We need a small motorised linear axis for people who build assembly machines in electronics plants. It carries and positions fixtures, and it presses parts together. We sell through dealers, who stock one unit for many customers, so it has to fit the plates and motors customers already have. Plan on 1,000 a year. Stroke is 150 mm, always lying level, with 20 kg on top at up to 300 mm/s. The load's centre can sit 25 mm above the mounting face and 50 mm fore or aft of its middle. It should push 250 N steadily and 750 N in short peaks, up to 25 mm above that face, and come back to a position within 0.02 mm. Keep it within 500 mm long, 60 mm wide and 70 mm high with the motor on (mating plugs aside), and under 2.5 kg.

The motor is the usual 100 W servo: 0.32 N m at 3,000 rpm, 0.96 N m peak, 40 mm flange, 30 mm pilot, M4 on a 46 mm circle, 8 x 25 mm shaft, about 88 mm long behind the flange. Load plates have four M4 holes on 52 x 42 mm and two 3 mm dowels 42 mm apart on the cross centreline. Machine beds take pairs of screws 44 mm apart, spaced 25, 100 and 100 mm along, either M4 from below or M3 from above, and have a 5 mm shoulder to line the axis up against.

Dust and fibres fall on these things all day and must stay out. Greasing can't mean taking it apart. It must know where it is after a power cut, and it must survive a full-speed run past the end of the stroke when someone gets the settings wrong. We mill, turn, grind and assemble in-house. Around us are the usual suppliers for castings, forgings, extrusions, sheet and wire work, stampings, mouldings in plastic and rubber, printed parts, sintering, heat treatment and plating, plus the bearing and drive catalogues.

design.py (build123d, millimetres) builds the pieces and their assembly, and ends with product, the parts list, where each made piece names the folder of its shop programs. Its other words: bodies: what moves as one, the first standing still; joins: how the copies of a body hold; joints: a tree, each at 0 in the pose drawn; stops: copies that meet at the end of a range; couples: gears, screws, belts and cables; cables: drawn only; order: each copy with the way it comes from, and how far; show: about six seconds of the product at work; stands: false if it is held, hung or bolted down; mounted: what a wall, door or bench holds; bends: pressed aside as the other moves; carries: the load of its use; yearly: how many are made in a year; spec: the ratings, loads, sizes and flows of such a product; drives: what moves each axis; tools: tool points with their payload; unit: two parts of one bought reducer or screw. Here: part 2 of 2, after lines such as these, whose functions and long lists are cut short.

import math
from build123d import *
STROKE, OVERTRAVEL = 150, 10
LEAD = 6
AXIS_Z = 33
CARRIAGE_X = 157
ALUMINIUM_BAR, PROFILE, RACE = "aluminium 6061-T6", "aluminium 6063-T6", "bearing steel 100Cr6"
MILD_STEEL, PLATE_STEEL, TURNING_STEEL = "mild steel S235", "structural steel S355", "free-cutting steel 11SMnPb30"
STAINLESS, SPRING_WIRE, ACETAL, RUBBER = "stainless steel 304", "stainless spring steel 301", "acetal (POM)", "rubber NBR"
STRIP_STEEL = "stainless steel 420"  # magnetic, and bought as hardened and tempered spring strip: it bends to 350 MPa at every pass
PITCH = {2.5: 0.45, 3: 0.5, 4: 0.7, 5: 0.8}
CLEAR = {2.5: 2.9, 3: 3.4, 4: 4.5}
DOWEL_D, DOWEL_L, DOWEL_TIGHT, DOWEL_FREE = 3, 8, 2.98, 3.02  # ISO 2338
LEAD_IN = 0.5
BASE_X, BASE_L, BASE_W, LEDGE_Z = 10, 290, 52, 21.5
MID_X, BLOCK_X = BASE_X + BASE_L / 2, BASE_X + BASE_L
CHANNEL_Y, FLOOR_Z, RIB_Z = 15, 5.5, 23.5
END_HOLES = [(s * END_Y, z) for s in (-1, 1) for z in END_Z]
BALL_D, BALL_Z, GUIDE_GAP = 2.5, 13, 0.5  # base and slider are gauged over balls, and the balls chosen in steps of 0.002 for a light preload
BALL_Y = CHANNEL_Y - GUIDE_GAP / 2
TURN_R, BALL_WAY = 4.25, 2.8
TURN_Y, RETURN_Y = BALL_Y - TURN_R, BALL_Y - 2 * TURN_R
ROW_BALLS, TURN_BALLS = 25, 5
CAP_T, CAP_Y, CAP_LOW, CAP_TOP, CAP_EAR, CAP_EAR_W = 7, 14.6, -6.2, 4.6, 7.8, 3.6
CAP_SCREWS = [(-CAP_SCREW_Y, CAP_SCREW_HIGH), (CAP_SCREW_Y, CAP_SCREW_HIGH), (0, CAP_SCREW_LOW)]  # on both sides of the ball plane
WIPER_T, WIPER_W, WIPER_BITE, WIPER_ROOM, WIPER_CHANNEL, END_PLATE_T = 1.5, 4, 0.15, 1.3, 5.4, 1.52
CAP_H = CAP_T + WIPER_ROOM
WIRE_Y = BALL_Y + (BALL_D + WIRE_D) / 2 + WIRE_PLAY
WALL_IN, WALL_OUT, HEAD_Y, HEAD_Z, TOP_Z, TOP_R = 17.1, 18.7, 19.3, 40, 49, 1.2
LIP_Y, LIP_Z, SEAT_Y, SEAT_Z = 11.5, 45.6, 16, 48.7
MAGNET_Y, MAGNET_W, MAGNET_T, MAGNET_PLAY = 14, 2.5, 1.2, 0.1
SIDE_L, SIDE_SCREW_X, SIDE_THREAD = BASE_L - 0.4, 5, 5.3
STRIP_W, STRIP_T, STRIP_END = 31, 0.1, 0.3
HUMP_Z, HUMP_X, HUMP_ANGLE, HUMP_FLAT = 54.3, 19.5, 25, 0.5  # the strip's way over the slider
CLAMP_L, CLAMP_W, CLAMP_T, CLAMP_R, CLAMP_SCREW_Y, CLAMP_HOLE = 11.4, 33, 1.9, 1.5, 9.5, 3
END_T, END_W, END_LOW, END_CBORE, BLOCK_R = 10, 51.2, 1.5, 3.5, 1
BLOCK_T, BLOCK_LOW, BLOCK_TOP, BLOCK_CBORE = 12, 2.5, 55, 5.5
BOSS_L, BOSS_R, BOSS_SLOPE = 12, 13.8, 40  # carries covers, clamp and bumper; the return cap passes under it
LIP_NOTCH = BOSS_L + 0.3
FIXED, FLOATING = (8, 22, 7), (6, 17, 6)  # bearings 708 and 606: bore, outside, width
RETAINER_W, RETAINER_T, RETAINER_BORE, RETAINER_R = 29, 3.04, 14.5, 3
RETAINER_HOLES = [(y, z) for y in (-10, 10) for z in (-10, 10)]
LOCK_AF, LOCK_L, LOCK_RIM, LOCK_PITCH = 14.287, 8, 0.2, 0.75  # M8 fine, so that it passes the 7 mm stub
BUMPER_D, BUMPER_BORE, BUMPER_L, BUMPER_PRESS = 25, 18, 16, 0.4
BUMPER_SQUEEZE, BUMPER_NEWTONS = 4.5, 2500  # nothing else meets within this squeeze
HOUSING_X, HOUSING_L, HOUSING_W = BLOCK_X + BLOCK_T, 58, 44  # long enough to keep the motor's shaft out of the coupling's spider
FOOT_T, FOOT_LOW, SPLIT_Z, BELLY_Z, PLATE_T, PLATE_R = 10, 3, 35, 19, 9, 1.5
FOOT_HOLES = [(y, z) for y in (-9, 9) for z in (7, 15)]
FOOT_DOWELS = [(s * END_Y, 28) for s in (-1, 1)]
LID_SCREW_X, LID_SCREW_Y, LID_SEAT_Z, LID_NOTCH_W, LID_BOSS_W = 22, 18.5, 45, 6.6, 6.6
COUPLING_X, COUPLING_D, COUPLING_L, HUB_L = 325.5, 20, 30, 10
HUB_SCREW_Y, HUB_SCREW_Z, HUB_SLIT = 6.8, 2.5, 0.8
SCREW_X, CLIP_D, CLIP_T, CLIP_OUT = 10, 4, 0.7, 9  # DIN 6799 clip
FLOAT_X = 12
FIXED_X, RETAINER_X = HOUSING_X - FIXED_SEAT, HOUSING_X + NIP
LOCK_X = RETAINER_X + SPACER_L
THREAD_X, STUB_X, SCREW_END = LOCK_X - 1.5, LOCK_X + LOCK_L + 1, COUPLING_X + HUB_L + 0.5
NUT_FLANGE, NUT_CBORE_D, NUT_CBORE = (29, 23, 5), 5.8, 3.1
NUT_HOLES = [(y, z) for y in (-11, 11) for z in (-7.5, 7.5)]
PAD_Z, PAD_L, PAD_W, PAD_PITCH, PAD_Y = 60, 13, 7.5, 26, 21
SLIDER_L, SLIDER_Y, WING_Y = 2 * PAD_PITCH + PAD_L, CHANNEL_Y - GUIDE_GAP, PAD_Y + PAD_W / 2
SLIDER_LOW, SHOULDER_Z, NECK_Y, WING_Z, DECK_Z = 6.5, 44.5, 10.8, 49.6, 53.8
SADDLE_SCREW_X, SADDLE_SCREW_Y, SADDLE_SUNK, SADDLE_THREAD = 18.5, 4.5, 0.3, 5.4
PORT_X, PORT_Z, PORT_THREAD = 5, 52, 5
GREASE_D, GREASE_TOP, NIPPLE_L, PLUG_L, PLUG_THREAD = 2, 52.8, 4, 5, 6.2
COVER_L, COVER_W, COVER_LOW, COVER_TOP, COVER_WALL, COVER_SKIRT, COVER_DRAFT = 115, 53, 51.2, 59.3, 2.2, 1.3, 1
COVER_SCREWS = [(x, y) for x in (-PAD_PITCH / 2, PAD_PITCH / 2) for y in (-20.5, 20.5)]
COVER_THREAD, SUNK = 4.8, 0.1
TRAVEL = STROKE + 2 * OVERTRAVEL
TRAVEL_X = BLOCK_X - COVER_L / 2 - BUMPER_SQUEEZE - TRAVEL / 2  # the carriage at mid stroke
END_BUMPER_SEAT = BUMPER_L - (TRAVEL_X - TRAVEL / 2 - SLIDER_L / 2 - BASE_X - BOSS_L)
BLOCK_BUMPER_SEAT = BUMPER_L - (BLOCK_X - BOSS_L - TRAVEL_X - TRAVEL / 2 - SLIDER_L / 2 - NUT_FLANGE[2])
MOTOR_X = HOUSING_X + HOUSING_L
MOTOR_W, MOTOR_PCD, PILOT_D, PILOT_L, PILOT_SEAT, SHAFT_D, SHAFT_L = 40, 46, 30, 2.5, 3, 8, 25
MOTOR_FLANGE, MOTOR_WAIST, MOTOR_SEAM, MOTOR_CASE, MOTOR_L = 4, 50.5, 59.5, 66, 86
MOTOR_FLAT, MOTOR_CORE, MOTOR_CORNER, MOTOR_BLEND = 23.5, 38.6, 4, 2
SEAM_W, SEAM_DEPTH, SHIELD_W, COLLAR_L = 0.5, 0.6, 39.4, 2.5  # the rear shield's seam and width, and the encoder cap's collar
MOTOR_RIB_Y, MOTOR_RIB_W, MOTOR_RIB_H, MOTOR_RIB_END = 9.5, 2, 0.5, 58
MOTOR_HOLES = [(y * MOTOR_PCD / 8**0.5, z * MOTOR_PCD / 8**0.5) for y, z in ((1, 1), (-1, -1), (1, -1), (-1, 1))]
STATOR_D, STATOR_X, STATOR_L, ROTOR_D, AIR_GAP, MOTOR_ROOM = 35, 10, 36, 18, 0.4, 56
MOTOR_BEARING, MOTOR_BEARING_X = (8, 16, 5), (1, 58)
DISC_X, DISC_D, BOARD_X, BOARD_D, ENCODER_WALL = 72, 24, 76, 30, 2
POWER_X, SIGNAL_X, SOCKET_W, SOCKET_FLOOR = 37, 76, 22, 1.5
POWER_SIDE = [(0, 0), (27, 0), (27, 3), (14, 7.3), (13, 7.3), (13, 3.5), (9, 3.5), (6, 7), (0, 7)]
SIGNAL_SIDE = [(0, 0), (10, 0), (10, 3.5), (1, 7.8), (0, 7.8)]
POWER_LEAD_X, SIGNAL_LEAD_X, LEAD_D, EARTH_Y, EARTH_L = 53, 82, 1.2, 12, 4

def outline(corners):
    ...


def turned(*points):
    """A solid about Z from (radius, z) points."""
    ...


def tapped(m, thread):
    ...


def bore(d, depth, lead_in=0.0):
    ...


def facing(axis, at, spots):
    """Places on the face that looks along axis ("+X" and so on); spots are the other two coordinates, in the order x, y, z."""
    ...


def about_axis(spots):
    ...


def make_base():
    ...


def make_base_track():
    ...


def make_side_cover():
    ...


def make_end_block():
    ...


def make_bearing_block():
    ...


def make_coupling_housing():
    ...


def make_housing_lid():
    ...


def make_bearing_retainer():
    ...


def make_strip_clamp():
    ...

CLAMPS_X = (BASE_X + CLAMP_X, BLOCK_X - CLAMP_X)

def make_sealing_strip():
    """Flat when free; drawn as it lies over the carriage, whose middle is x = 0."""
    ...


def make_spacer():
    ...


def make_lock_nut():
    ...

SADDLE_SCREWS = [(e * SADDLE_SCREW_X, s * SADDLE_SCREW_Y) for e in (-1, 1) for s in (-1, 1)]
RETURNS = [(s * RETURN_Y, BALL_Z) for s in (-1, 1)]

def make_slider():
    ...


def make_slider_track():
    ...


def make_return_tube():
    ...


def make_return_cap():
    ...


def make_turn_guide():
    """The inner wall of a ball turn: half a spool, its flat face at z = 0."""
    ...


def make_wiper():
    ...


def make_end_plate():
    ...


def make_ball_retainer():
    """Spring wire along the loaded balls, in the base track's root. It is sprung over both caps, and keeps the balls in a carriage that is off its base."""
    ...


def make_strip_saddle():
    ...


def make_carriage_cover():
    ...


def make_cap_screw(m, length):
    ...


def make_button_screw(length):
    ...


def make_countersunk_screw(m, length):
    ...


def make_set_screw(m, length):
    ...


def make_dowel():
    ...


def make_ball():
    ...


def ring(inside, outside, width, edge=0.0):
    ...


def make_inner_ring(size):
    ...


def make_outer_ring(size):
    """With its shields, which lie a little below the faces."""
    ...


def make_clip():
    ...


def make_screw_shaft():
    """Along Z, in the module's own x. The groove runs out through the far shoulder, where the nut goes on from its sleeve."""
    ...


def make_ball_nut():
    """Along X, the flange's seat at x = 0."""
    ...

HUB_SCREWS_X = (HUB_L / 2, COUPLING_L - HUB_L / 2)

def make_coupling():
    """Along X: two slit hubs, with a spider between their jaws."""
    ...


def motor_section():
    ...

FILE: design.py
def motor_square(width):
    """A full section, with the holes for the flange's screws or for their key."""
    with BuildSketch() as section:
        RectangleRounded(width, width, MOTOR_CORNER)
        with Locations(*MOTOR_HOLES):
            Circle(CLEAR[4] / 2, mode=Mode.SUBTRACT)
    return section.sketch


def make_motor_case():
    """Along X, the flange's face at x = 0."""
    seam = MOTOR_SEAM - SEAM_W
    with BuildPart() as case:
        extrude(Plane.YZ * motor_section(), MOTOR_WAIST)
        for start, end, width in ((0, MOTOR_FLANGE, MOTOR_W), (MOTOR_WAIST, seam, MOTOR_W), (seam, MOTOR_SEAM, MOTOR_W - 2 * SEAM_DEPTH), (MOTOR_SEAM, MOTOR_CASE, SHIELD_W)):
            extrude(Plane.YZ.offset(start) * motor_square(width), end - start)
        with BuildSketch():
            with Locations(*[((MOTOR_FLANGE + MOTOR_RIB_END) / 2, s * MOTOR_RIB_Y) for s in (-1, 1)]):
                SlotOverall(MOTOR_RIB_END - MOTOR_FLANGE, MOTOR_RIB_W)
        extrude(amount=MOTOR_W / 2 + MOTOR_RIB_H, both=True)
        with BuildSketch(Plane.YZ):
            Circle(PILOT_D / 2 - 0.01)
        extrude(amount=-PILOT_L)
        room = [(STATOR_D, STATOR_X - 2, MOTOR_ROOM), (SHAFT_D + 1, -PILOT_L, MOTOR_CASE), *[(MOTOR_BEARING[1], x, x + MOTOR_BEARING[2]) for x in MOTOR_BEARING_X]]
        for d, start, end in room:
            with Locations(*facing("-X", start, [(0, 0)])):
                add(bore(d, end - start), mode=Mode.SUBTRACT)
        with Locations(*facing("+Y", MOTOR_W / 2, [(POWER_LEAD_X, 0)])):
            add(bore(5.5, MOTOR_W / 2 - SHAFT_D), mode=Mode.SUBTRACT)
        with Locations(*facing("-X", MOTOR_ROOM, [(EARTH_Y, 0)])):
            add(tapped(2.5, EARTH_L + 1), mode=Mode.SUBTRACT)
    return case.part


def make_motor_stator():
    return ring(ROTOR_D + 2 * AIR_GAP, STATOR_D, STATOR_L, 1.5)


def make_motor_bearing():
    d, outside, width = MOTOR_BEARING
    return ring(d + 0.06, outside, width, 0.2)


def make_motor_rotor():
    """Along Z: shaft, magnets and the encoder's code disc."""
    r, (front, rear), width = SHAFT_D / 2, MOTOR_BEARING_X, MOTOR_BEARING[2]
    return turned((0, -SHAFT_L), (r - LEAD_IN, -SHAFT_L), (r, LEAD_IN - SHAFT_L), (r, front + width + 0.05), (r + 0.4, front + width + 0.05), (r + 0.4, STATOR_X + 3), (ROTOR_D / 2, STATOR_X + 3),
                  (ROTOR_D / 2, STATOR_X + STATOR_L - 3), (r + 0.4, STATOR_X + STATOR_L - 3), (r + 0.4, rear - 0.05), (r, rear - 0.05),
                  (r, DISC_X), (DISC_D / 2, DISC_X), (DISC_D / 2, DISC_X + 1), (0, DISC_X + 1))


def make_encoder_board():
    """Along Z, with the read head toward the disc."""
    with BuildPart() as board:
        Cylinder(BOARD_D / 2, 1.2, align=(Align.CENTER, Align.CENTER, Align.MIN))
        with Locations((DISC_D / 2 - 3, 0, 0)):
            Box(5, 6, 2, align=(Align.CENTER, Align.CENTER, Align.MAX))
        with Locations((7, -3, 1.2)):
            Box(7, 7, 1.2, align=(Align.CENTER, Align.CENTER, Align.MIN))
    return board.part


def make_encoder_cap():
    with BuildPart() as cap:
        extrude(Plane.YZ.offset(MOTOR_CASE) * motor_section(), MOTOR_L - MOTOR_CASE)
        chamfer(cap.faces().sort_by(Axis.X)[-1].edges(), 0.5)
        extrude(Plane.YZ.offset(MOTOR_CASE) * motor_square(MOTOR_W), COLLAR_L)
        with Locations(*facing("+X", MOTOR_L, [(y, z) for y in (-17, 17) for z in (-9.5, 9.5)])):  # heads of its four screws
            add(turned((0, 0), (2, 0), (2, 1.4), (1.3, 2.2), (0, 2.2)))
        with Locations(*facing("-X", MOTOR_CASE, [(0, 0)])):
            add([bore(BOARD_D, BOARD_X + 1.2 - MOTOR_CASE), bore(BOARD_D - 2, MOTOR_L - MOTOR_CASE - ENCODER_WALL)], mode=Mode.SUBTRACT)
        with Locations(*facing("+Y", MOTOR_W / 2, [(SIGNAL_LEAD_X, 0)])):
            add(bore(3, MOTOR_W / 2), mode=Mode.SUBTRACT)
    return cap.part


def socket(side, middle, rows, columns):
    """A keyed socket with its pins, standing on z = 0."""
    with BuildPart() as part:
        extrude(Plane.XZ * outline(side), SOCKET_W / 2, both=True)
        with BuildSketch(Plane.XY.offset(SOCKET_FLOOR)):
            with Locations((middle, 0)):
                Trapezoid(SOCKET_W - 6, 7.5, 78, rotation=90)
        extrude(amount=SOCKET_W, mode=Mode.SUBTRACT)
        with Locations((middle, 0, SOCKET_FLOOR)):
            with GridLocations(2, 3, rows, columns):
                Cylinder(0.5, 2, align=(Align.CENTER, Align.CENTER, Align.MIN))
    return part.part


def make_power_socket():
    return socket(POWER_SIDE, POWER_LEAD_X - POWER_X + 3, 1, 4)


def make_encoder_socket():
    return socket(SIGNAL_SIDE, SIGNAL_LEAD_X - SIGNAL_X - 1, 3, 3)


def make_magnetic_strip():
    with BuildPart() as strip:
        Box(BASE_L - 2 * LIP_NOTCH - 1, MAGNET_W, MAGNET_T, align=(Align.CENTER, Align.CENTER, Align.MAX))
    return strip.part


def make_bumper():
    return ring(BUMPER_BORE, BUMPER_D, BUMPER_L, 0.3)


def make_grease_nipple():
    """Flush funnel type, M3, slotted for a screwdriver."""
    with BuildPart() as nipple:
        add(turned((1.2, 0), (1.5, 0), (1.5, -NIPPLE_L), (0.5, -NIPPLE_L), (0.5, -1.3), (1.2, -0.6)))
        Box(4, 0.5, 1, mode=Mode.SUBTRACT)
    return nipple.part


def ball_loop(side):
    """Centres of one loop's balls: the loaded row, the return row, the turn at the far end, the turn at the motor end."""
    row = [(k + 0.5) * SLIDER_L / ROW_BALLS - SLIDER_L / 2 for k in range(ROW_BALLS)]
    angles = [(k + 0.5) * math.pi / TURN_BALLS for k in range(TURN_BALLS)]
    spots = [(x, y) for y in (BALL_Y, RETURN_Y) for x in row]
    spots += [(e * (SLIDER_L / 2 + TURN_R * math.sin(a)), TURN_Y + TURN_R * math.cos(a)) for e in (-1, 1) for a in angles]
    return [(x, side * y, BALL_Z) for x, y in spots]


if __name__ == "__main__":
    along_x, about, carriage = Rot(0, 90, 0), Rot(0, 0, 180), Pos(CARRIAGE_X, 0, 0)
    motor = Pos(MOTOR_X, 0, AXIS_Z)
    ends = [carriage * about, carriage]
    caps = [end * Location(Plane.YZ.offset(SLIDER_L / 2)) * Pos(0, BALL_Z, 0) for end in ends]
    on_axis = lambda x: Pos(x, 0, AXIS_Z) * along_x
    base_track, slider_track, side_cover, magnet = make_base_track(), make_slider_track(), make_side_cover(), make_magnetic_strip()
    tube, cap, guide, wiper, end_plate = make_return_tube(), make_return_cap(), make_turn_guide(), make_wiper(), make_end_plate()
    ball, wire, saddle, clamp, bumper, dowel = make_ball(), make_ball_retainer(), make_strip_saddle(), make_strip_clamp(), make_bumper(), make_dowel()
    inner, outer, motor_bearing = make_inner_ring(FIXED), make_outer_ring(FIXED), make_motor_bearing()
    m3x8, m3x12, m3x16, m4x12 = (make_cap_screw(m, length) for m, length in ((3, 8), (3, 12), (3, 16), (4, 12)))
    m25x8, m25x16, button = make_cap_screw(2.5, 8), make_cap_screw(2.5, 16), make_button_screw(6)
    sunk25, sunk3 = make_countersunk_screw(2.5, 8), make_countersunk_screw(3, 6)
    side_spots = [(BASE_X + SIDE_SCREW_X, AXIS_Z), (BLOCK_X - SIDE_SCREW_X, AXIS_Z)]
    assembly = Compound(children=[
        Pos(BASE_X, 0, 0) * make_base(),  # Base-1
        *[Pos(MID_X, s * CHANNEL_Y, BALL_Z) * Rot(90 * s, 0, 0) * base_track for s in (-1, 1)],  # Base track
        *[Pos(MID_X, 0, 0) * Rot(0, 0, a) * side_cover for a in (180, 0)],  # Side cover
        *[Pos(MID_X, s * MAGNET_Y, SEAT_Z) * magnet for s in (-1, 1)],  # Magnetic strip
        *[p * button for p in facing("-Y", -WALL_OUT, side_spots) + facing("+Y", WALL_OUT, side_spots)],  # Side screw
        Pos(BASE_X, 0, 0) * make_end_block(),  # End block-1
        Pos(BLOCK_X, 0, 0) * make_bearing_block(),  # Bearing block-1
        *[p * m3x12 for p in facing("-X", END_CBORE, END_HOLES) + facing("+X", HOUSING_X - BLOCK_CBORE, END_HOLES)],  # Block screw
        *[p * dowel for p in facing("+X", HOUSING_X - DOWEL_L / 2, FOOT_DOWELS)],  # Dowel
        *[on_axis(x) * bumper for x in (BASE_X + BOSS_L - END_BUMPER_SEAT, BLOCK_X - BOSS_L + BLOCK_BUMPER_SEAT - BUMPER_L)],  # Bumper
        carriage * make_sealing_strip(),  # Sealing strip-1
        *[Pos(x, 0, SEAT_Z + STRIP_T) * clamp for x in CLAMPS_X],  # Strip clamp
        *[Pos(x, s * CLAMP_SCREW_Y, SEAT_Z + STRIP_T + CLAMP_T) * sunk25 for x in CLAMPS_X for s in (-1, 1)],  # Clamp screw
        Pos(HOUSING_X, 0, 0) * make_coupling_housing(),  # Coupling housing-1
        *[p * m3x16 for p in facing("+X", HOUSING_X + FOOT_T, FOOT_HOLES)],  # Housing screw
        Pos(HOUSING_X, 0, 0) * make_housing_lid(),  # Housing lid-1
        *[Pos(HOUSING_X + LID_SCREW_X, s * LID_SCREW_Y, LID_SEAT_Z) * m3x16 for s in (-1, 1)],  # Lid screw
        on_axis(0) * make_screw_shaft(),  # Screw shaft-1
        *[on_axis(FIXED_X + k * FIXED[2]) * inner for k in (0, 1)],  # Fixed bearing inner ring
        *[on_axis(FIXED_X + k * FIXED[2]) * outer for k in (0, 1)],  # Fixed bearing outer ring
        on_axis(RETAINER_X) * make_bearing_retainer(),  # Bearing retainer-1
        *[p * m3x8 for p in facing("+X", RETAINER_X + RETAINER_T, about_axis(RETAINER_HOLES))],  # Retainer screw
        on_axis(RETAINER_X) * make_spacer(),  # Spacer-1
        on_axis(LOCK_X) * make_lock_nut(),  # Lock nut-1
        facing("+Y", FIXED[0] / 2 + 3, [(LOCK_X + LOCK_L / 2, AXIS_Z)])[0] * make_set_screw(3, 3),  # Lock screw-1
        on_axis(FLOAT_X) * make_inner_ring(FLOATING),  # Floating bearing inner ring-1
        on_axis(FLOAT_X) * make_outer_ring(FLOATING),  # Floating bearing outer ring-1
        on_axis(FLOAT_X - CLIP_T) * make_clip(),  # Bearing clip-1
        Pos(COUPLING_X, 0, AXIS_Z) * make_coupling(),  # Coupling-1
        *[Pos(COUPLING_X + x, HUB_SCREW_Y, AXIS_Z + HUB_SCREW_Z) * m25x8 for x in HUB_SCREWS_X],  # Coupling screw
        motor * make_motor_case(),  # Motor case-1
        on_axis(MOTOR_X + STATOR_X) * make_motor_stator(),  # Motor stator-1
        on_axis(MOTOR_X) * make_motor_rotor(),  # Motor rotor-1
        *[on_axis(MOTOR_X + x) * motor_bearing for x in MOTOR_BEARING_X],  # Motor bearing
        motor * facing("-X", MOTOR_ROOM, [(EARTH_Y, 0)])[0] * make_cap_screw(2.5, EARTH_L),  # Earth screw-1
        on_axis(MOTOR_X + BOARD_X) * make_encoder_board(),  # Encoder board-1
        motor * make_encoder_cap(),  # Encoder cap-1
        motor * Pos(POWER_X, MOTOR_W / 2, 0) * Rot(-90, 0, 0) * make_power_socket(),  # Power socket-1
        motor * Pos(SIGNAL_X, MOTOR_W / 2, 0) * Rot(-90, 0, 0) * make_encoder_socket(),  # Encoder socket-1
        *[p * m4x12 for p in facing("+X", MOTOR_X + MOTOR_FLANGE, about_axis(MOTOR_HOLES[:2]))],  # Motor screw
        carriage * make_slider(),  # Slider-1
        *[carriage * Pos(0, s * SLIDER_Y, BALL_Z) * Rot(-90 * s, 0, 0) * slider_track for s in (-1, 1)],  # Slider track
        *[carriage * Pos(0, y, z) * tube for y, z in RETURNS],  # Return tube
        *[carriage * Pos(*spot) * ball for s in (-1, 1) for spot in ball_loop(s)],  # Ball
        *[end * Pos(0, WIRE_Y, BALL_Z) * wire for end in ends],  # Ball retainer
        *[p * cap for p in caps],  # Return cap
        *[p * Pos(s * TURN_Y, 0, 0) * guide for p in caps for s in (-1, 1)],  # Turn guide
        *[p * Pos(0, 0, CAP_T) * wiper for p in caps],  # Wiper
        *[p * Pos(0, 0, CAP_H) * end_plate for p in caps],  # End plate
        *[p * Pos(u, v, CAP_H + END_PLATE_T) * m25x16 for p in caps for u, v in CAP_SCREWS],  # Cap screw
        carriage * Pos(SLIDER_L / 2, 0, AXIS_Z) * make_ball_nut(),  # Ball nut-1
        *[carriage * p * m3x8 for p in facing("+X", SLIDER_L / 2 + NUT_FLANGE[2] - NUT_CBORE, about_axis(NUT_HOLES))],  # Nut screw
        carriage * facing("-Y", -WING_Y, [(PORT_X, PORT_Z)])[0] * make_grease_nipple(),  # Grease nipple-1
        carriage * facing("-Z", SLIDER_LOW, [(PORT_X, 0)])[0] * make_set_screw(5, PLUG_L),  # Grease plug-1
        *[end * saddle for end in ends],  # Strip saddle
        *[carriage * Pos(x, y, HUMP_Z - SADDLE_SUNK) * sunk25 for x, y in SADDLE_SCREWS],  # Saddle screw
        carriage * make_carriage_cover(),  # Carriage cover-1
        *[carriage * Pos(x, y, COVER_TOP - SUNK) * sunk3 for x, y in COVER_SCREWS],  # Cover screw
    ])


# ================================================================ the product
def copies(piece, first, last=None):
    """Names of a piece's copies: the first so many, or first to last."""
    return [f"{piece}-{k}" for k in (range(first, last + 1) if last else range(1, first + 1))]


def put(names, way, travel):
    return {"put": [names] if isinstance(names, str) else names, "from": way, "travel": travel}


def made(folder, material, finish, **more):
    return {"folder": folder, "material": material, "finish": finish, **more}


def thread(male, d, pitch, start, end):
    return {"male": male, "d": d, "pitch": pitch, "from": start, "to": end}


LOOP = 2 * (ROW_BALLS + TURN_BALLS)
FAR, NEAR, FRONT, BACK, ABOVE, BELOW = [-1, 0, 0], [1, 0, 0], [0, -1, 0], [0, 1, 0], [0, 0, 1], [0, 0, -1]
RANGE = [TRAVEL_X - TRAVEL / 2 - CARRIAGE_X, TRAVEL_X + TRAVEL / 2 - CARRIAGE_X]
SERVO = "AC servo motor 100 W, 200 V 0.8 A, 0.32 N m at 3000 rpm, 40 mm flange, multi-turn absolute encoder (17 bit a turn, 16 bit of turns)"
BALL_SCREW = "rolled ball screw 10 x 6 C7 with flanged nut and machined ends"
ANGULAR, DEEP_GROOVE = "angular contact ball bearing 708 A, 8x22x7, matched pair", "deep groove ball bearing 606 ZZ, 6x17x6"
MOTOR_PARTS = ["Motor case-1", "Motor stator-1", "Motor rotor-1", *copies("Motor bearing", 2), "Earth screw-1", "Encoder board-1", "Encoder cap-1", "Power socket-1", "Encoder socket-1"]
MOTOR_NM, PEAK_NM, MOTOR_RPM, EFFICIENCY = 0.32, 0.96, 3000, 0.85
NEWTONS_PER_NM = 2000 * math.pi * EFFICIENCY / LEAD
PAYLOAD_KG = 20


def cap_steps(n, way):
    """One return cap takes its turn guides, and is pushed onto the slider by its pegs."""
    return [{"group": f"cap {n}", "steps": [{"put": [f"Return cap-{n}"]}, put(copies("Turn guide", 2 * n - 1, 2 * n), [-v for v in way], 10)]}, put(f"@cap {n}", way, 15)]


def ball_steps(n, side):
    """One side, turned upward: balls are pushed from the open raceway into both turns, the raceway is filled, and the retainer is sprung on."""
    first, steps = (n - 1) * LOOP + 1, []
    for e, end in enumerate((-1, 1)):
        for k in reversed(range(TURN_BALLS)):
            turn = {"at": [CARRIAGE_X + end * SLIDER_L / 2, side * TURN_Y, BALL_Z], "axis": [0, 0, end * side], "angle": (k + 0.5) * 180 / TURN_BALLS}
            steps.append({"put": [f"Ball-{first + 2 * ROW_BALLS + e * TURN_BALLS + k}"], "turn": turn, "path": [[-end * BALL_D, 0, 0], [0, side * 10, 0]]})
    return [*steps, *[put(name, [0, side, 0], 10) for name in (*copies("Ball", first, first + ROW_BALLS - 1), f"Ball retainer-{n}")]]


product = {
    "name": "Ball screw linear module",
    "yearly": 1000,
    "pieces": {
        "Base": made("base", PROFILE, "aluminium"),
        "Base track": made("base_track", RACE, "steel"),
        "Side cover": made("side_cover", PROFILE, "aluminium"),
        "End block": made("end_block", ALUMINIUM_BAR, "aluminium"),
        "Bearing block": made("bearing_block", ALUMINIUM_BAR, "aluminium"),
        "Coupling housing": made("coupling_housing", ALUMINIUM_BAR, "aluminium"),
        "Housing lid": made("housing_lid", "ABS", "black plastic"),
        "Bearing retainer": made("bearing_retainer", PLATE_STEEL, "blackened steel"),
        "Spacer": made("spacer", TURNING_STEEL, "blackened steel"),
        "Lock nut": made("lock_nut", TURNING_STEEL, "blackened steel", threads=[
            thread(False, FIXED[0], LOCK_PITCH, [0, 0, 0], [0, 0, LOCK_L]), thread(False, 3, PITCH[3], [0, LOCK_AF / 2, LOCK_L / 2], [0, FIXED[0] / 2, LOCK_L / 2])]),
        "Sealing strip": made("sealing_strip", STRIP_STEEL, "#3c3c3e steel", flexible=True),
        "Strip clamp": made("strip_clamp", MILD_STEEL, "blackened steel"),
        "Slider": made("slider", ALUMINIUM_BAR, "aluminium"),
        "Slider track": made("slider_track", RACE, "steel"),
        "Return tube": made("return_tube", ACETAL, "white plastic"),
        "Return cap": made("return_cap", ACETAL, "black plastic"),
        "Turn guide": made("turn_guide", ACETAL, "black plastic"),
        "Ball retainer": made("ball_retainer", SPRING_WIRE, "stainless steel", flexible=True),
        "Wiper": made("wiper", RUBBER, "black rubber"),
        "End plate": made("end_plate", STAINLESS, "stainless steel"),
        "Strip saddle": made("strip_saddle", ACETAL, "white plastic"),
        "Carriage cover": made("carriage_cover", ACETAL, "black plastic"),
        "Screw shaft": {"bought": BALL_SCREW, "material": "steel", "finish": "steel", "grams": 170, "threads": [thread(True, FIXED[0], LOCK_PITCH, [0, 0, THREAD_X], [0, 0, STUB_X])]},
        "Ball nut": {"bought": BALL_SCREW, "material": "steel", "finish": "steel", "grams": 70},
        "Fixed bearing inner ring": {"bought": ANGULAR, "material": "steel", "finish": "steel", "grams": 4},
        "Fixed bearing outer ring": {"bought": ANGULAR, "material": "steel", "finish": "steel", "grams": 8},
        "Floating bearing inner ring": {"bought": DEEP_GROOVE, "material": "steel", "finish": "steel", "grams": 2},
        "Floating bearing outer ring": {"bought": DEEP_GROOVE, "material": "steel", "finish": "steel", "grams": 4},
        "Coupling": {"bought": "preloaded jaw coupling 20 x 30, clamping hubs with screws inside 21 mm swing, bores 7 and 8, spider 98 Shore A, 5 N m", "material": "aluminium", "finish": "aluminium", "grams": 20,
                     "threads": [thread(False, 2.5, PITCH[2.5], [x, HUB_SCREW_Y, -HUB_SLIT / 2], [x, HUB_SCREW_Y, -7]) for x in HUB_SCREWS_X]},
        "Motor case": {"bought": SERVO, "material": "aluminium", "finish": "aluminium", "grams": 140,
                       "threads": [thread(False, 2.5, PITCH[2.5], [MOTOR_ROOM, EARTH_Y, 0], [MOTOR_ROOM + EARTH_L + 1, EARTH_Y, 0])]},
        "Earth screw": {"bought": SERVO, "material": "steel", "finish": "zinc steel", "grams": 0.4, "threads": [thread(True, 2.5, PITCH[2.5], [0, 0, 0], [0, 0, -EARTH_L])]},
        "Motor stator": {"bought": SERVO, "material": "steel", "finish": "copper", "grams": 235},
        "Motor rotor": {"bought": SERVO, "material": "steel", "finish": "steel", "grams": 100},
        "Motor bearing": {"bought": SERVO, "material": "steel", "finish": "steel", "grams": 5},
        "Encoder board": {"bought": SERVO, "material": "FR4", "finish": "green plastic", "grams": 5},
        "Encoder cap": {"bought": SERVO, "material": "plastic", "finish": "black plastic", "grams": 28},
        "Power socket": {"bought": SERVO, "material": "plastic", "finish": "black plastic", "grams": 7},
        "Encoder socket": {"bought": SERVO, "material": "plastic", "finish": "black plastic", "grams": 5},
        "Magnetic strip": {"bought": "rubber-bonded ferrite magnet strip 2.5 x 1.2", "material": "rubber", "finish": "dark brown rubber", "grams": 3},
        "Bumper": {"bought": "polyurethane bumper ring 25 x 18 x 16, 95 Shore A", "material": "rubber", "finish": "black rubber", "grams": 4.3},
        "Grease nipple": {"bought": "flush grease nipple M3", "material": "brass", "finish": "nickel", "grams": 0.2, "threads": [thread(True, 3, PITCH[3], [0, 0, 0], [0, 0, -NIPPLE_L])]},
        "Ball": {"bought": "BALL 2.5"},
        "Bearing clip": {"bought": "DIN6799 4"},
        "Dowel": {"bought": "ISO2338 3x8"},
        "Lock screw": {"bought": "brass-tipped set screw M3x3", "material": "steel", "finish": "blackened steel", "grams": 0.1, "threads": [thread(True, 3, PITCH[3], [0, 0, 0], [0, 0, -3])]},
        "Grease plug": {"bought": "ISO4026 M5x5"},
        "Side screw": {"bought": "ISO7380 M3x6", "finish": "stainless steel"},
        "Block screw": {"bought": "ISO4762 M3x12"},  # class 12.9: a full overrun puts 2.2 kN on the end block's upper two
        "Housing screw": {"bought": "ISO4762 M3x16"},
        "Lid screw": {"bought": "ISO4762 M3x16", "finish": "stainless steel"},
        "Retainer screw": {"bought": "ISO4762 M3x8"},  # tightened crosswise to 0.5 N m; the retainer stays clear of the block
        "Nut screw": {"bought": "ISO4762 M3x8"},
        "Cap screw": {"bought": "ISO4762 M2.5x16"},
        "Coupling screw": {"bought": "ISO4762 M2.5x8"},  # class 12.9, tightened to 1 N m on dry shafts
        "Motor screw": {"bought": "ISO4762 M4x12", "finish": "stainless steel"},
        "Clamp screw": {"bought": "ISO10642 M2.5x8", "finish": "stainless steel"},
        "Saddle screw": {"bought": "ISO10642 M2.5x8"},
        "Cover screw": {"bought": "ISO10642 M3x6", "finish": "stainless steel"},
    },
    "bodies": {
        "frame": ["Base-1"],
        "carriage": ["Slider-1", "Ball nut-1", "Carriage cover-1", "Grease nipple-1", "Grease plug-1", *copies("Ball", 2 * LOOP), *copies("Cap screw", 6),
                     *[c for piece in ("Slider track", "Return tube", "Return cap", "Ball retainer", "Wiper", "End plate", "Strip saddle") for c in copies(piece, 2)],
                     *[c for piece in ("Turn guide", "Nut screw", "Saddle screw", "Cover screw") for c in copies(piece, 4)]],
        "screw": ["Screw shaft-1", *copies("Fixed bearing inner ring", 2), "Floating bearing inner ring-1", "Bearing clip-1", "Spacer-1", "Lock nut-1", "Lock screw-1",
                  "Coupling-1", *copies("Coupling screw", 2), "Motor rotor-1"],
    },
    "joins": [
        # Each track is pressed between the two flanks of an open groove, not gripped all round
        *[[c, "Base-1", "press"] for c in copies("Base track", 2)],
        *[[c, "Slider-1", "press"] for c in copies("Slider track", 2)],
        *[[wire, cap, "snap"] for wire in copies("Ball retainer", 2) for cap in copies("Return cap", 2)],
        *[[c, "Bearing block-1", "press"] for c in copies("Dowel", 2) + ["Bumper-2"]],
        ["Bumper-1", "End block-1", "press"],
        *[[magnet, cover, "glue"] for magnet, cover in zip(copies("Magnetic strip", 2), copies("Side cover", 2))],
        *[[c, "Slider-1", "glue"] for c in ["Grease plug-1", "Grease nipple-1", *copies("Cap screw", 6), *copies("Saddle screw", 4), *copies("Cover screw", 4)]],
        *[["Sealing strip-1", magnet, "magnet"] for magnet in copies("Magnetic strip", 2)],
        ["Coupling-1", "Screw shaft-1", "clamp"],
        ["Coupling-1", "Motor rotor-1", "clamp"],
    ],
    "joints": [
        {"name": "x", "type": "slide", "on": "frame", "moves": "carriage", "at": [CARRIAGE_X, 0, BALL_Z], "axis": [1, 0, 0], "range": RANGE},
        {"name": "screw", "type": "hinge", "on": "frame", "moves": "screw", "at": [FIXED_X + FIXED[2], 0, AXIS_Z], "axis": [1, 0, 0]},
    ],
    "stops": [{"joint": "x", "at": RANGE[0], "between": ["Slider-1", "Bumper-1"]}, {"joint": "x", "at": RANGE[1], "between": ["Ball nut-1", "Bumper-2"]}],
    "couples": [{"follows": "screw", "drive": "x", "ratio": -360 / LEAD, "between": ["Screw shaft-1", "Ball nut-1"], "unit": True}],
    "drives": [{"joint": "x", "by": ["Motor stator-1", "Motor rotor-1"], "rated": int(MOTOR_NM * NEWTONS_PER_NM), "peak": int(PEAK_NM * NEWTONS_PER_NM), "speed": MOTOR_RPM * LEAD / 60, "brake": False}],
    "tools": [{"on": "Slider-1", "at": [CARRIAGE_X, 0, PAD_Z], "payload_kg": PAYLOAD_KG}],
    "carries": [{"on": ["Slider-1"], "newtons": 10 * PAYLOAD_KG}],
    "bends": [["Sealing strip-1", c] for c in ["Slider-1", "Carriage cover-1", *copies("Strip saddle", 2), *copies("Saddle screw", 4)]],
    # Supply: a servo drive in its own cabinet, fused there on 200 to 230 V AC, with overload trip; its cables end at the motor's sockets.
    #   Power: 200 V three-phase, 0.8 A rated and 2.5 A peak; drive's U, V, W -> power socket -> red, white and black leads -> stator.
    #   Earth: power socket -> green and yellow lead -> earth screw in the motor case, which holds the windings and is screwed to the housing.
    #   Encoder: 5 V, 0.15 A and a serial pair; drive's feedback input -> encoder socket -> encoder lead -> encoder board.
    #   Backup: 3.6 V, 30 microamperes, from the cell at the drive, by two more pins of the encoder socket and lead; it keeps the count of turns
    #   (28.3 over the travel) while the supply is off, also if the carriage is pushed.
    #   Stop: the machine's stop button opens the drive's safe torque off inputs. No brake, fan or limit sensor is fitted:
    #   the axis is for level use behind the machine's guard. Its zero is taken once, by creeping onto the far bumper at low torque;
    #   from then on the drive keeps it within the stroke by the multi-turn count, and refuses to run if the backup has failed.
    "cables": [
        *[{"d": LEAD_D, "finish": f"{colour} plastic", "through": [["frame", [MOTOR_X + STATOR_X + STATOR_L, 13, AXIS_Z + z], NEAR], ["frame", [MOTOR_X + POWER_LEAD_X - 0.8, MOTOR_W / 2, AXIS_Z + z], BACK]]}
          for colour, z in (("red", -1.3), ("white", 0), ("black", 1.3))],
        {"d": LEAD_D, "finish": "green and yellow plastic", "through": [["frame", [MOTOR_X + POWER_LEAD_X + 1.5, y, AXIS_Z], FRONT] for y in (MOTOR_W / 2, EARTH_Y + 2.25)]},
        {"d": LEAD_D, "finish": "grey plastic", "through": [["frame", [MOTOR_X + BOARD_X + 1.2, 6, AXIS_Z], NEAR], ["frame", [MOTOR_X + SIGNAL_LEAD_X, 11, AXIS_Z], BACK],
                                                           ["frame", [MOTOR_X + SIGNAL_LEAD_X, MOTOR_W / 2, AXIS_Z], BACK]]},
    ],
    "order": [
        {"put": ["Base-1"]},
        # The tracks are set back from the ends by a gauge, and rolled into their seats by a pair of spreading rollers. Then both raceways are ground in place in one setting,
        # with the base bolted down on its sole and against its side datum; the slider's likewise, from its pads and the nut's bore.
        put("Base track-1", BACK, 12), put("Base track-2", FRONT, 12),
        # The carriage is filled with balls on the bench, and goes into the base as a unit.
        {"group": "slider", "steps": [
            {"put": ["Slider-1"]}, put("Slider track-1", FRONT, 15), put("Slider track-2", BACK, 15), put(copies("Return tube", 2), NEAR, 70),
            put("Grease plug-1", BELOW, 10), put("Grease nipple-1", FRONT, 10), put(copies("Strip saddle", 2), ABOVE, 15), put(copies("Saddle screw", 4), ABOVE, 20),
            *cap_steps(1, FAR),
            *[put([f"Ball-{start + ROW_BALLS + k + 1}" for start in (0, LOOP)], NEAR, 70) for k in range(ROW_BALLS)],
            *cap_steps(2, NEAR),
            *ball_steps(1, -1), *ball_steps(2, 1),
            *[put(names, way, 25) for n, way in ((1, FAR), (2, NEAR)) for names in (f"Wiper-{n}", f"End plate-{n}", copies("Cap screw", 3 * n - 2, 3 * n))]]},
        put("@slider", NEAR, 195),
        put(["Screw shaft-1", "Ball nut-1"], NEAR, 300), put(copies("Nut screw", 4), NEAR, 150),
        {"group": "bearing block", "steps": [{"put": ["Bearing block-1"]}, put("Bumper-2", FAR, 15), put(copies("Dowel", 2), NEAR, 15)]},
        # Neither block is dowelled to the base: their screws are left slack at first.
        put("@bearing block", NEAR, 60), put(copies("Block screw", 5, 8), NEAR, 30),
        *[put([f"Fixed bearing inner ring-{n}", f"Fixed bearing outer ring-{n}"], NEAR, 45) for n in (1, 2)],
        put("Bearing retainer-1", NEAR, 30), put(copies("Retainer screw", 4), NEAR, 30),
        put("Spacer-1", NEAR, 30), put("Lock nut-1", NEAR, 25), put("Lock screw-1", BACK, 25),
        put(["Floating bearing inner ring-1", "Floating bearing outer ring-1"], FAR, 20), put("Bearing clip-1", ABOVE, 15),
        {"group": "end block", "steps": [{"put": ["End block-1"]}, put("Bumper-1", NEAR, 15)]},
        put("@end block", FAR, 35), put(copies("Block screw", 4), FAR, 25),
        # Alignment: the carriage is run to the motor end, where its nut centres the bearing block, and that block's screws are tightened;
        # then the same at the far end. The screw's turning torque must stay even over the stroke.
        *[step for n, way in ((1, FRONT), (2, BACK)) for step in (
            {"group": f"side {n}", "steps": [{"put": [f"Side cover-{n}"]}, put(f"Magnetic strip-{n}", ABOVE, 10)]},
            put(f"@side {n}", way, 25), put(copies("Side screw", 2 * n - 1, 2 * n), way, 20))],
        put("Sealing strip-1", ABOVE, 20), put("Carriage cover-1", ABOVE, 20), put(copies("Cover screw", 4), ABOVE, 15),
        # The strip lies on its magnets alone while the cover's ribs draw its hump in and the carriage is run through the stroke;
        # only then are its ends clamped, as they lie, without pulling.
        put(copies("Strip clamp", 2), ABOVE, 15), put(copies("Clamp screw", 4), ABOVE, 20),
        put("Coupling housing-1", NEAR, 35),
        {"put": copies("Housing screw", 4), "path": [[17, 0, 0], [0, 0, -20]]},
        put("Coupling-1", NEAR, 50),
        put(MOTOR_PARTS, NEAR, 35), put(copies("Motor screw", 1), NEAR, 14), put(copies("Motor screw", 2, 2), NEAR, 14),
        put(copies("Coupling screw", 2), ABOVE, 25),
        put("Housing lid-1", ABOVE, 30), put(copies("Lid screw", 2), ABOVE, 30),
    ],
    "show": [
        {"move": {"x": TRAVEL_X - STROKE / 2 - CARRIAGE_X}, "seconds": 1.2},
        {"move": {"x": TRAVEL_X + STROKE / 2 - CARRIAGE_X}, "seconds": 1.6},
        {"move": {"x": STROKE / 6}, "seconds": 0.8},
        {"move": {"x": TRAVEL_X - STROKE / 2 - CARRIAGE_X}, "seconds": 1.3},
        {"move": {"x": 0}, "seconds": 1.1},
    ],
    "stands": False,
    "mounted": ["Base-1"],
    "spec": {"grams": 1830, "size": [458, None, PAD_Z], "mates": [["Coupling housing-1", "PCD 46"]],
             "loads": [{"on": "Slider-1", "newtons": int(PEAK_NM * NEWTONS_PER_NM), "way": FAR, "at": [CARRIAGE_X, 0, PAD_Z]}, {"joint": "screw", "newton_metres": PEAK_NM},
                       {"on": "End block-1", "newtons": BUMPER_NEWTONS, "way": FAR, "at": [BASE_X + BOSS_L - END_BUMPER_SEAT, 0, AXIS_Z]}]},
}
